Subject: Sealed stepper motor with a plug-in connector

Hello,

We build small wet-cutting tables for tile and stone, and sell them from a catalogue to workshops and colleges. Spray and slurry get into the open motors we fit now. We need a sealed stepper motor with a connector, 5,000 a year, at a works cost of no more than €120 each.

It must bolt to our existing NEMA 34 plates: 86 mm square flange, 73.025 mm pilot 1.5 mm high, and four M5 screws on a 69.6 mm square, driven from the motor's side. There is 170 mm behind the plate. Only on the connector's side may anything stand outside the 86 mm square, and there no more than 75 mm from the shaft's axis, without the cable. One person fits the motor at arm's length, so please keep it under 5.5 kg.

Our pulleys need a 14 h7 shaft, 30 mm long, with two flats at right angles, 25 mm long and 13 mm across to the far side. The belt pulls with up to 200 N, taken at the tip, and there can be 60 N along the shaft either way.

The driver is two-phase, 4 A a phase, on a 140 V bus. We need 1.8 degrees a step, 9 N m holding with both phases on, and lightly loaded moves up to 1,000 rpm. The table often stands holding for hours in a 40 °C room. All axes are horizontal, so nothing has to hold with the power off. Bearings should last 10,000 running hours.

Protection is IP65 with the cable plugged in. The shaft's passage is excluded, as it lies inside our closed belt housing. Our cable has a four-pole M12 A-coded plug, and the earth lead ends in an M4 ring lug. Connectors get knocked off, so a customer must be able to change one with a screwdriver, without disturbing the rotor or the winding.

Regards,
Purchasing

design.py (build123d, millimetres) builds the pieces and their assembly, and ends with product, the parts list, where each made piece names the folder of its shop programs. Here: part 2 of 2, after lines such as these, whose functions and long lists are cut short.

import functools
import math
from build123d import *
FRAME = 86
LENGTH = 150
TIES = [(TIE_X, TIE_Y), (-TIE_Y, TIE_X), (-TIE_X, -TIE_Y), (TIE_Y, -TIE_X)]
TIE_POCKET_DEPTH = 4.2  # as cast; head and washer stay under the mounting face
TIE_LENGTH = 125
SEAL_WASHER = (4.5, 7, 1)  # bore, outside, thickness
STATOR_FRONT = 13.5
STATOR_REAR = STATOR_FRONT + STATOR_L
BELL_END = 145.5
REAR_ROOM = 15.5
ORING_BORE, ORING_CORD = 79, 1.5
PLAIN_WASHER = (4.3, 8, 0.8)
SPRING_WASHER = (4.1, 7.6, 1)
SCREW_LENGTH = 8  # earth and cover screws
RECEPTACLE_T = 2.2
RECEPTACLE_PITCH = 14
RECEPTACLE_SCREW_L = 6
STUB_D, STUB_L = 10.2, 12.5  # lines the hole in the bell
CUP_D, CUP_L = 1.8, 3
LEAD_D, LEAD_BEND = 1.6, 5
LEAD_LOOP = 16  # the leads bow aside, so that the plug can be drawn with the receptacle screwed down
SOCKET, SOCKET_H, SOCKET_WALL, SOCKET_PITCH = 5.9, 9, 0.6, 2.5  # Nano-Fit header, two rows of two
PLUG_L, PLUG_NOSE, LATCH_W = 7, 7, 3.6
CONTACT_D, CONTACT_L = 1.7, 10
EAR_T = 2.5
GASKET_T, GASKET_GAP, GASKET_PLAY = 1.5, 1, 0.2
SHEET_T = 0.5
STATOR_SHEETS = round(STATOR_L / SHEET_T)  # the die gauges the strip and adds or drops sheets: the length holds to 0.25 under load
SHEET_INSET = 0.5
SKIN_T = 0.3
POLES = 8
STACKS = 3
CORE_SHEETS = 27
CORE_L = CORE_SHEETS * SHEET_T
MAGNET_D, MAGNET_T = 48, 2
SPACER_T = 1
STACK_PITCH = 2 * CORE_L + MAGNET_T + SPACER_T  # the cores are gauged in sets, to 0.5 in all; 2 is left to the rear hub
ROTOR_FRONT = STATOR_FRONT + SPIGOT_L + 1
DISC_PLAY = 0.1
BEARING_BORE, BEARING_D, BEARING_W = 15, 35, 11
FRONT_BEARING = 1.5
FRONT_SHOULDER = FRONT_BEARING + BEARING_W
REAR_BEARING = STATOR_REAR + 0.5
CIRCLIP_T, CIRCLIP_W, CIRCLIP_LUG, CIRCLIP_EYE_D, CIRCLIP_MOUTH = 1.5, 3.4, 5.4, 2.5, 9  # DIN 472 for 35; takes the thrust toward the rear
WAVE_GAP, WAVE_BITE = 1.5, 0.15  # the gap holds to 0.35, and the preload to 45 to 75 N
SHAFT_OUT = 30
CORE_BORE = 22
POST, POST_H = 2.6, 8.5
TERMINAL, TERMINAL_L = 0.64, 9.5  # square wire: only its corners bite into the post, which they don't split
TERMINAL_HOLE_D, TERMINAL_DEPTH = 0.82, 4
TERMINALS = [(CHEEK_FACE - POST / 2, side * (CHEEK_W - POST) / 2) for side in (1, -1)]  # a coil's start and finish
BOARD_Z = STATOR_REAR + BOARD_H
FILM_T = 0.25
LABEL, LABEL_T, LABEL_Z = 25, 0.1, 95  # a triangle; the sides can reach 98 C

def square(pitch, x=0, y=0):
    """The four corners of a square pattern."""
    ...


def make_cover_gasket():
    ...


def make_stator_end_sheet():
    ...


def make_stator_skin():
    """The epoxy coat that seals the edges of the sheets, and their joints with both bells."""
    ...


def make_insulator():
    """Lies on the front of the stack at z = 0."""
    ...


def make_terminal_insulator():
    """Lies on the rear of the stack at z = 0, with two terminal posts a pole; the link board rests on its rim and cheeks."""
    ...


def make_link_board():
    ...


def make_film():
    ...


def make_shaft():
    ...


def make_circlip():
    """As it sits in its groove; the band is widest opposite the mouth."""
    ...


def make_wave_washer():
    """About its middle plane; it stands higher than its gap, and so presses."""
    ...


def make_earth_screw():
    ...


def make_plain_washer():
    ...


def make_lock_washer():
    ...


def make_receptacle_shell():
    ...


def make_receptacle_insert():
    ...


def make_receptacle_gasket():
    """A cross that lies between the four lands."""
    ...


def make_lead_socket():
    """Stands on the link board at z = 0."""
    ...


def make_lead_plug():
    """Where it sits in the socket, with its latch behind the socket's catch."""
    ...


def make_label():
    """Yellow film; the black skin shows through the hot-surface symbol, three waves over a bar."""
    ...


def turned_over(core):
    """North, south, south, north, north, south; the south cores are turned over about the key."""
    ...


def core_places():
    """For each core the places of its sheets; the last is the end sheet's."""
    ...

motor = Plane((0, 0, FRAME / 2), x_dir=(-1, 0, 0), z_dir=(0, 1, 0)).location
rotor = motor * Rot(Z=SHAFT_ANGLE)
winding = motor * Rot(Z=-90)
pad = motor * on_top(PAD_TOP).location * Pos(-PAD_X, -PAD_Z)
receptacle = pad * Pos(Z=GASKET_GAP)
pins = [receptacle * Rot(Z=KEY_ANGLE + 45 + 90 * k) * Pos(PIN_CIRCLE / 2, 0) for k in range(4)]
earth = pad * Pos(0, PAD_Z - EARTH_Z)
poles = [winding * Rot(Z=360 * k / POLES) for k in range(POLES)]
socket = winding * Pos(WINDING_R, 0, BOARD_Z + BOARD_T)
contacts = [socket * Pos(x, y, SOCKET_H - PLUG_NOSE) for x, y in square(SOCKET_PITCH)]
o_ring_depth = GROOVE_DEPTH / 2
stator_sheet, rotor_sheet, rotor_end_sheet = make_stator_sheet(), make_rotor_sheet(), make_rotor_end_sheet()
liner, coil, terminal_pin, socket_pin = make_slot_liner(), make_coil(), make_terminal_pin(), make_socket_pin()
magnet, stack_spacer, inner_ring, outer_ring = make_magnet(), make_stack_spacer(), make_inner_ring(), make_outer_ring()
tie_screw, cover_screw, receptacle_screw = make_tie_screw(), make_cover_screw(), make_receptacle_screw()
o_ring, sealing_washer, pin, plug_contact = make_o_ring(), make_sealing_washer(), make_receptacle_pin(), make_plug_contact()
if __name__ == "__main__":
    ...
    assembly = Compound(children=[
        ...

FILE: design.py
        motor * Pos(Z=BELL_END + (GASKET_GAP - GASKET_T) / 2) * make_cover_gasket(),  # Cover gasket-1
        *[motor * Pos(Z=STATOR_FRONT + k * SHEET_T) * stator_sheet for k in range(STATOR_SHEETS - 1)],  # Stator sheet
        motor * Pos(Z=STATOR_REAR - SHEET_T) * make_stator_end_sheet(),  # Stator end sheet-1
        motor * Pos(Z=STATOR_FRONT) * make_stator_skin(),  # Stator skin-1
        *[pole * Location((0, 0, STATOR_FRONT), (0, 0, 180 / POLES)) * liner for pole in poles],  # Slot liner
        motor * Location((0, 0, STATOR_FRONT), (180, 0, 0)) * make_insulator(),  # Insulator-1
        winding * Pos(Z=STATOR_REAR) * make_terminal_insulator(),  # Terminal insulator-1
        *[pole * Pos(x, y, STATOR_REAR + POST_H - TERMINAL_DEPTH) * terminal_pin for pole in poles for x, y in TERMINALS],  # Terminal pin
        *[pole * Pos(Z=STATOR_FRONT) * coil for pole in poles],  # Coil
        winding * Pos(Z=BOARD_Z) * make_link_board(),  # Link board-1
        winding * Pos(Z=STATOR_REAR + REAR_ROOM - FILM_T) * make_film(),  # Film-1
        rotor * make_shaft(),  # Shaft-1
        *[rotor * place * rotor_sheet for core in core_places() for place in core[:-1]],  # Rotor sheet
        *[rotor * core[-1] * rotor_end_sheet for core in core_places()],  # Rotor end sheet
        *[rotor * Pos(Z=ROTOR_FRONT + k * STACK_PITCH + CORE_L) * magnet for k in range(STACKS)],  # Magnet
        *[rotor * Pos(Z=ROTOR_FRONT + k * STACK_PITCH - SPACER_T) * stack_spacer for k in range(1, STACKS)],  # Stack spacer
        *[rotor * Pos(Z=z) * inner_ring for z in (FRONT_BEARING, REAR_BEARING)],  # Inner ring
        *[motor * Pos(Z=z) * outer_ring for z in (FRONT_BEARING, REAR_BEARING)],  # Outer ring
        motor * Pos(Z=FRONT_SHOULDER) * make_circlip(),  # Circlip-1
        motor * Pos(Z=REAR_BEARING + BEARING_W + WAVE_GAP / 2) * make_wave_washer(),  # Wave washer-1
        *[motor * Pos(Z=z) * o_ring for z in (STATOR_FRONT - o_ring_depth, STATOR_REAR + o_ring_depth)],  # O ring
        *[motor * Pos(x, y, TIE_POCKET_DEPTH - SEAL_WASHER[2]) * sealing_washer for x, y in TIES],  # Sealing washer
        *[motor * Location((x, y, TIE_POCKET_DEPTH - SEAL_WASHER[2]), (180, 0, 20)) * tie_screw for x, y in TIES],  # Tie screw
        *[motor * Pos(x, y, BELL_END + EAR_T) * cover_screw for x, y in TIES],  # Cover screw
        pad * Pos(Z=(GASKET_GAP - GASKET_T) / 2) * make_receptacle_gasket(),  # Receptacle gasket-1
        receptacle * make_receptacle_shell(),  # Receptacle shell-1
        receptacle * make_receptacle_insert(),  # Receptacle insert-1
        *[place * pin for place in pins],  # Receptacle pin
        *[receptacle * Pos(x, y, RECEPTACLE_T) * receptacle_screw for x, y in square(RECEPTACLE_PITCH)],  # Receptacle screw
        earth * make_plain_washer(),  # Plain washer-1
        earth * Pos(Z=PLAIN_WASHER[2]) * make_lock_washer(),  # Lock washer-1
        earth * Pos(Z=PLAIN_WASHER[2] + SPRING_WASHER[2]) * make_earth_screw(),  # Earth screw-1
        socket * make_lead_socket(),  # Lead socket-1
        *[socket * Pos(x, y) * socket_pin for x, y in square(SOCKET_PITCH)],  # Socket pin
        socket * make_lead_plug(),  # Lead plug-1
        *[place * plug_contact for place in contacts],  # Plug contact
        motor * Location((FRAME / 2 - SHEET_INSET + SKIN_T, 0, LABEL_Z), (0, 90, 0)) * make_label(),  # Label-1
    ])

    FRONT, REAR, UP, DOWN = [0, -1, 0], [0, 1, 0], [0, 0, 1], [0, 0, -1]

    def at(x, y, z):
        """A point of the motor's frame in the product's."""
        return [round(v, 3) for v in (motor * Pos(x, y, z)).position]

    def copies(name, count):
        return [f"{name}-{k + 1}" for k in range(count)]

    def put(names, way, travel):
        return {"put": [names] if isinstance(names, str) else names, "from": way, "travel": travel}

    def lead(contact, pin):
        """From a contact in the plug, in a loop across the wiring room, to a pin's cup; the outer row arches over the inner."""
        crimp, mouth = ((contact * Pos(Z=z)).position for z in (CONTACT_L, PLUG_NOSE + PLUG_L))
        cup = (pin * Pos(Z=-STUB_L - CUP_L)).position
        up, rear, bend = Vector(UP), Vector(REAR), LEAD_BEND + contacts[1].position.Z - mouth.Z
        arch, foot = mouth + (rear + up) * bend, cup - up * 2 * LEAD_BEND
        way = [(crimp, REAR), (mouth, REAR), (arch, UP), ((arch + foot) / 2 - Vector(LEAD_LOOP, 0, 0), UP), (foot, UP), (cup, UP)]
        return [["frame", list(point), direction] for point, direction in way]

    def stack(name, sheets, way):
        """Locked together in the die, from the end sheet on."""
        return {"group": name, "steps": [{"put": sheets[-1:]}, *[put(sheet, way, 2) for sheet in reversed(sheets[:-1])]]}

    def male(d, pitch, length):
        return [{"male": True, "d": d, "pitch": pitch, "from": [0, 0, 0], "to": [0, 0, -length]}]

    stator_sheets = [*copies("Stator sheet", STATOR_SHEETS - 1), "Stator end sheet-1"]
    liners, coils, terminals = copies("Slot liner", POLES), copies("Coil", POLES), copies("Terminal pin", 2 * POLES)
    rotor_sheets = iter(copies("Rotor sheet", 2 * STACKS * (CORE_SHEETS - 1)))
    cores = [[*(next(rotor_sheets) for _ in range(CORE_SHEETS - 1)), end] for end in copies("Rotor end sheet", 2 * STACKS)]
    discs = ["Magnet-1", "Stack spacer-1", "Magnet-2", "Stack spacer-2", "Magnet-3"]
    pack = ["@core 1", *[name for k, disc in enumerate(discs) for name in (disc, f"@core {k + 2}")]]
    socket_pins = copies("Socket pin", 4)
    tip = at(0, 0, -SHAFT_OUT)
    m12 = "M12 x 1 A-coded flanged receptacle, 4 pins, 4 A 250 V, IP67"
    header = "Nano-Fit 2.5 upright header, 2 x 2 ways, 6.5 A 250 V"
    plug = "Nano-Fit 2.5 plug with crimped contacts, 2 x 2 ways, 6.5 A 250 V"
    bearing = "BEARING 6202-2RS C3 P6, two contact seals, greased for life"
    colours = ["yellow plastic", "blue plastic", "orange plastic", "red plastic"]

    product = {
        "name": "Sealed 86 mm three-stack hybrid stepper motor",
        "yearly": 5000,
        "pieces": {
            "Front bell": {"folder": "front_bell", "material": "aluminium A380", "finish": "black paint"},
            "Rear bell": {"folder": "rear_bell", "material": "aluminium A380", "finish": "black paint"},
            "Rear cover": {"folder": "rear_cover", "material": "aluminium A380", "finish": "black paint"},
            "Cover gasket": {"folder": "cover_gasket", "material": "foam", "finish": "black rubber"},
            "Receptacle gasket": {"folder": "receptacle_gasket", "material": "foam", "finish": "black rubber"},
            # The strip for all sheets is bought with its insulating coat
            "Stator sheet": {"folder": "stator_sheet", "material": "electrical steel M400-50A", "finish": "steel"},
            "Stator end sheet": {"folder": "stator_end_sheet", "material": "electrical steel M400-50A", "finish": "steel"},
            "Rotor sheet": {"folder": "rotor_sheet", "material": "electrical steel M400-50A", "finish": "steel"},
            "Rotor end sheet": {"folder": "rotor_end_sheet", "material": "electrical steel M400-50A", "finish": "steel"},
            "Slot liner": {"folder": "slot_liner", "material": "PET", "finish": "white plastic", "flexible": True},
            "Insulator": {"folder": "insulator", "material": "PA6-GF30 V0", "finish": "white plastic"},
            "Terminal insulator": {"folder": "terminal_insulator", "material": "PA6-GF30 V0", "finish": "white plastic"},
            "Coil": {"folder": "coil", "material": "copper", "finish": "copper", "flexible": True},
            "Link board": {"folder": "link_board", "material": "FR4", "finish": "green plastic"},
            "Film": {"folder": "film", "material": "PET", "finish": "white plastic"},
            "Shaft": {"folder": "shaft", "material": "stainless steel 303", "finish": "stainless steel"},
            "Stack spacer": {"folder": "stack_spacer", "material": "aluminium 5052-H32", "finish": "aluminium"},
            "Label": {"folder": "label", "material": "PET", "finish": "yellow plastic"},
            "Stator skin": {"bought": "epoxy coating resin, cured on the stack", "material": "resin", "finish": "black paint", "grams": 12},
            "Magnet": {"bought": f"NdFeB ring magnet N35SH {MAGNET_D} x {CORE_BORE + DISC_PLAY:g} x {MAGNET_T}, axial, unmagnetised", "material": "neodymium", "finish": "nickel", "grams": 21},
            "Terminal pin": {"bought": f"tinned terminal pin {TERMINAL} square x {TERMINAL_L}", "material": "brass", "finish": "tin", "grams": 0.03},
            "Inner ring": {"bought": bearing, "material": "steel", "finish": "steel", "grams": 15},
            "Outer ring": {"bought": bearing, "material": "steel", "finish": "steel", "grams": 30},
            "Circlip": {"bought": f"DIN 472 circlip {BEARING_D} x {CIRCLIP_T}", "material": "spring steel", "finish": "blackened steel", "grams": 3.5, "flexible": True},
            "Wave washer": {"bought": "wave washer 28.5 x 34 x 0.4 for 6202, 3 high when free", "material": "spring steel", "finish": "blackened steel", "grams": 0.9, "flexible": True},
            "O ring": {"bought": f"ORING {ORING_BORE}x{ORING_CORD}", "material": "rubber NBR"},
            "Sealing washer": {"bought": "bonded sealing washer M4, 4.5 x 7 x 1", "material": "steel", "finish": "zinc steel", "grams": 0.2},
            "Tie screw": {"bought": f"JIS B 1111 pan head screw M4x{TIE_LENGTH} with locking patch", "material": "steel", "finish": "zinc steel", "grams": 10, "threads": male(4, 0.7, TIE_LENGTH)},
            "Cover screw": {"bought": f"JIS B 1111 pan head screw M3x{SCREW_LENGTH} with locking patch", "material": "steel", "finish": "zinc steel", "grams": 0.7, "threads": male(3, 0.5, SCREW_LENGTH)},
            "Receptacle shell": {"bought": m12, "material": "brass", "finish": "nickel", "grams": 8},
            "Receptacle insert": {"bought": m12, "material": "PA6-GF30 V0", "finish": "#c8242b plastic", "grams": 1.8},
            "Receptacle pin": {"bought": m12, "material": "brass", "finish": "gold", "grams": 0.2},
            "Receptacle screw": {"bought": f"pan head screw M2.5x{RECEPTACLE_SCREW_L} to ISO 7045 with locking patch", "material": "steel", "finish": "zinc steel", "grams": 0.4, "threads": male(2.5, 0.45, RECEPTACLE_SCREW_L)},
            "Plain washer": {"bought": "JIS B 1256 small washer M4", "material": "steel", "finish": "zinc steel", "grams": 0.2},
            "Lock washer": {"bought": "JIS B 1251 lock washer M4", "material": "steel", "finish": "zinc steel", "grams": 0.2},
            "Earth screw": {"bought": f"JIS B 1111 pan head screw M4x{SCREW_LENGTH}", "material": "steel", "finish": "zinc steel", "grams": 1.3, "threads": male(4, 0.7, SCREW_LENGTH)},
            "Lead socket": {"bought": header, "material": "PA6 V0", "finish": "dark grey plastic", "grams": 0.3},
            "Socket pin": {"bought": header, "material": "brass", "finish": "tin", "grams": 0.05},
            "Lead plug": {"bought": plug, "material": "PA6 V0", "finish": "dark grey plastic", "grams": 0.4},
            "Plug contact": {"bought": plug, "material": "phosphor bronze", "finish": "tin", "grams": 0.1},
        },
        "bodies": {"frame": ["Front bell-1"], "rotor": ["Shaft-1", *[sheet for core in cores for sheet in core], *discs, *copies("Inner ring", 2)]},
        "joins": [
            # In the die each sheet's pegs are pressed into the next
            *[[*pair, "press"] for core in cores for pair in zip(core, core[1:])],
            [*stator_sheets[-2:], "press"],
            *[[name, stator_sheets[STATOR_SHEETS // 2], "glue"] for name in liners],  # impregnating varnish
            ["Insulator-1", stator_sheets[0], "glue"],
            ["Terminal insulator-1", stator_sheets[-1], "glue"],
            *[[name, "Terminal insulator-1", "press"] for name in terminals],
            *[[coils[k // 2], name, "solder"] for k, name in enumerate(terminals)],
            *[[name, "Link board-1", "solder"] for name in (*terminals, *socket_pins)],
            ["Front bell-1", stator_sheets[1], "press"],  # the spigots, which also earth the stator and the front bell
            ["Rear bell-1", stator_sheets[-2], "press"],
            # Flange sealant covers both joint faces outside the O-rings, all round the tie bores and pockets; the skin then closes the seams.
            ["Front bell-1", stator_sheets[0], "glue"],
            ["Rear bell-1", stator_sheets[-1], "glue"],
            *[["Stator skin-1", name, "glue"] for name in (*stator_sheets, "Front bell-1", "Rear bell-1")],
            *[[sheet, "Shaft-1", "glue"] for core in cores for sheet in core],
            *[[disc, cores[k][0 if turned_over(k) else -1], "glue"] for k, disc in enumerate(discs)],
            *[[name, "Shaft-1", "press"] for name in copies("Inner ring", 2)],
            ["Outer ring-1", "Front bell-1", "glue"],  # wicking compound seals the seat and keeps the ring from creeping
            ["Circlip-1", "Front bell-1", "snap"],
            ["Lead plug-1", "Lead socket-1", "snap"],
            *[[name, "Receptacle insert-1", "press"] for name in copies("Receptacle pin", 4)],
            ["Film-1", "Rear bell-1", "glue"],
            ["Label-1", "Stator skin-1", "glue"],
        ],
        "joints": [{"name": "shaft", "type": "hinge", "on": "frame", "moves": "rotor", "at": at(0, 0, 0), "axis": FRONT}],
        # Holding with both phases at 4 A, saturated teeth and hot magnets: 9.4 N m at least; about 6 N m with one phase on.
        "drives": [{"joint": "shaft", "by": [stator_sheets[10], cores[0][4]], "rated": 6, "peak": 9, "speed": 6000, "brake": False}],
        "tools": [{"on": "Shaft-1", "at": tip, "payload_kg": 20.4}],
        # Supply: an outside two-phase chopper drive on 100 V AC (140 V bus), 4 A a phase, with its own fuse and stop circuit.
        # Phase A: two receptacle pins, orange and blue leads, plug and socket, link board, coils 1, 3, 5, 7: 0.7 ohm, 2.9 V, 11.5 W.
        # Phase B: two receptacle pins, red and yellow leads, plug and socket, link board, coils 2, 4, 6, 8: 0.7 ohm, 2.9 V, 11.5 W.
        # The leads are 0.5 mm2. Protective earth goes to the earth screw. There is no brake, encoder, sensor or fan.
        # Receptacle, gasket, leads and plug are one harness, made and tested on the bench.
        "cables": [{"d": LEAD_D, "finish": colour, "through": lead(*ends)} for colour, *ends in zip(colours, contacts, pins)],
        "order": [
            stack("stator core", stator_sheets, FRONT),
            {"put": ["@stator core"]},
            put(liners, REAR, 105),
            put("Insulator-1", FRONT, 10),
            {"group": "terminals", "steps": [{"put": ["Terminal insulator-1"]}, put(terminals, REAR, 10)]},
            put("@terminals", REAR, 10),
            {"put": coils, "in_place": "wound"},
            {"group": "board", "steps": [{"put": ["Link board-1"]}, put(["Lead socket-1", *socket_pins], REAR, 10)]},
            put("@board", REAR, 10),  # then the winding is varnished and baked with the socket capped, and the bore is honed
            *[stack(f"core {k + 1}", core, REAR if turned_over(k) else FRONT) for k, core in enumerate(cores)],
            {"group": "front end", "steps": [
                {"put": ["Front bell-1"]},
                put(["Inner ring-1", "Outer ring-1"], REAR, 20),
                put("Circlip-1", REAR, 10),
                put("O ring-1", REAR, 10)]},
            {"group": "rotor", "steps": [
                {"put": ["Shaft-1"]},
                *[put(name, REAR, 110) for name in pack],  # a pawl in the teeth of each core clocks it while the adhesive cures; then they are ground
                # The bare rotor is cleaned, and magnetised in one shot by three close coils, the middle one reversed.
                put(["Inner ring-2", "Outer ring-2"], REAR, 20),
                put("@front end", FRONT, 50)]},
            put("@rotor", FRONT, 125),  # held between rigid centres, the rear one through the open bore, against the magnets' side pull
            {"group": "rear end", "steps": [{"put": ["Rear bell-1"]}, put(["Film-1", "Wave washer-1", "O ring-2"], FRONT, 25)]},  # grease holds washer and ring
            put("@rear end", REAR, 30),
            put(copies("Sealing washer", 4), FRONT, 10),
            put(copies("Tie screw", 4), FRONT, 125),  # crosswise, to 1.3 N m
            {"put": ["Stator skin-1"], "in_place": "poured"},  # cured under 100 C, which magnets, grease and seals bear
            {"group": "harness", "steps": [
                {"put": ["Receptacle shell-1", "Receptacle insert-1", *copies("Receptacle pin", 4)]},
                put("Receptacle gasket-1", DOWN, 20)]},
            put("@harness", UP, 25),  # its plug goes through the hole first
            put(copies("Receptacle screw", 4), UP, 25),
            put(["Lead plug-1", *copies("Plug contact", 4)], REAR, 25),
            put("Cover gasket-1", REAR, 10),
            put("Rear cover-1", REAR, 10),
            put(copies("Cover screw", 4), REAR, 15),
            put("Plain washer-1", UP, 20),
            put("Lock washer-1", UP, 20),
            put("Earth screw-1", UP, 25),
            put("Label-1", [-1, 0, 0], 10),
        ],
        "show": [
            {"move": {"shaft": 90}, "seconds": 0.8},
            {"move": {"shaft": 180}, "seconds": 0.8},
            {"move": {"shaft": 270}, "seconds": 0.8},
            {"move": {"shaft": 360}, "seconds": 0.8},
            {"move": {"shaft": -360}, "seconds": 3, "steady": True},
        ],
        "carries": [{"on": ["Shaft-1"], "newtons": 200}],
        "stands": False,
        "mounted": ["Front bell-1"],
        "spec": {
            "size": [FRAME, LENGTH + SHAFT_OUT, None],
            "grams": 4380,
            "mates": [["Front bell-1", "NEMA 34"]],
            "volts": 140,  # the drive's bus; the insulation is rated 250 V
            "watts": 23,  # copper loss at standstill
            "ip": 65,  # with the cable plugged in, and without the shaft's passage
            "loads": [
                {"on": "Shaft-1", "newtons": 200, "way": DOWN, "at": tip},
                {"on": "Shaft-1", "newtons": 60, "way": REAR, "at": tip},
                {"joint": "shaft", "newton_metres": 9},
            ],
        },
    }
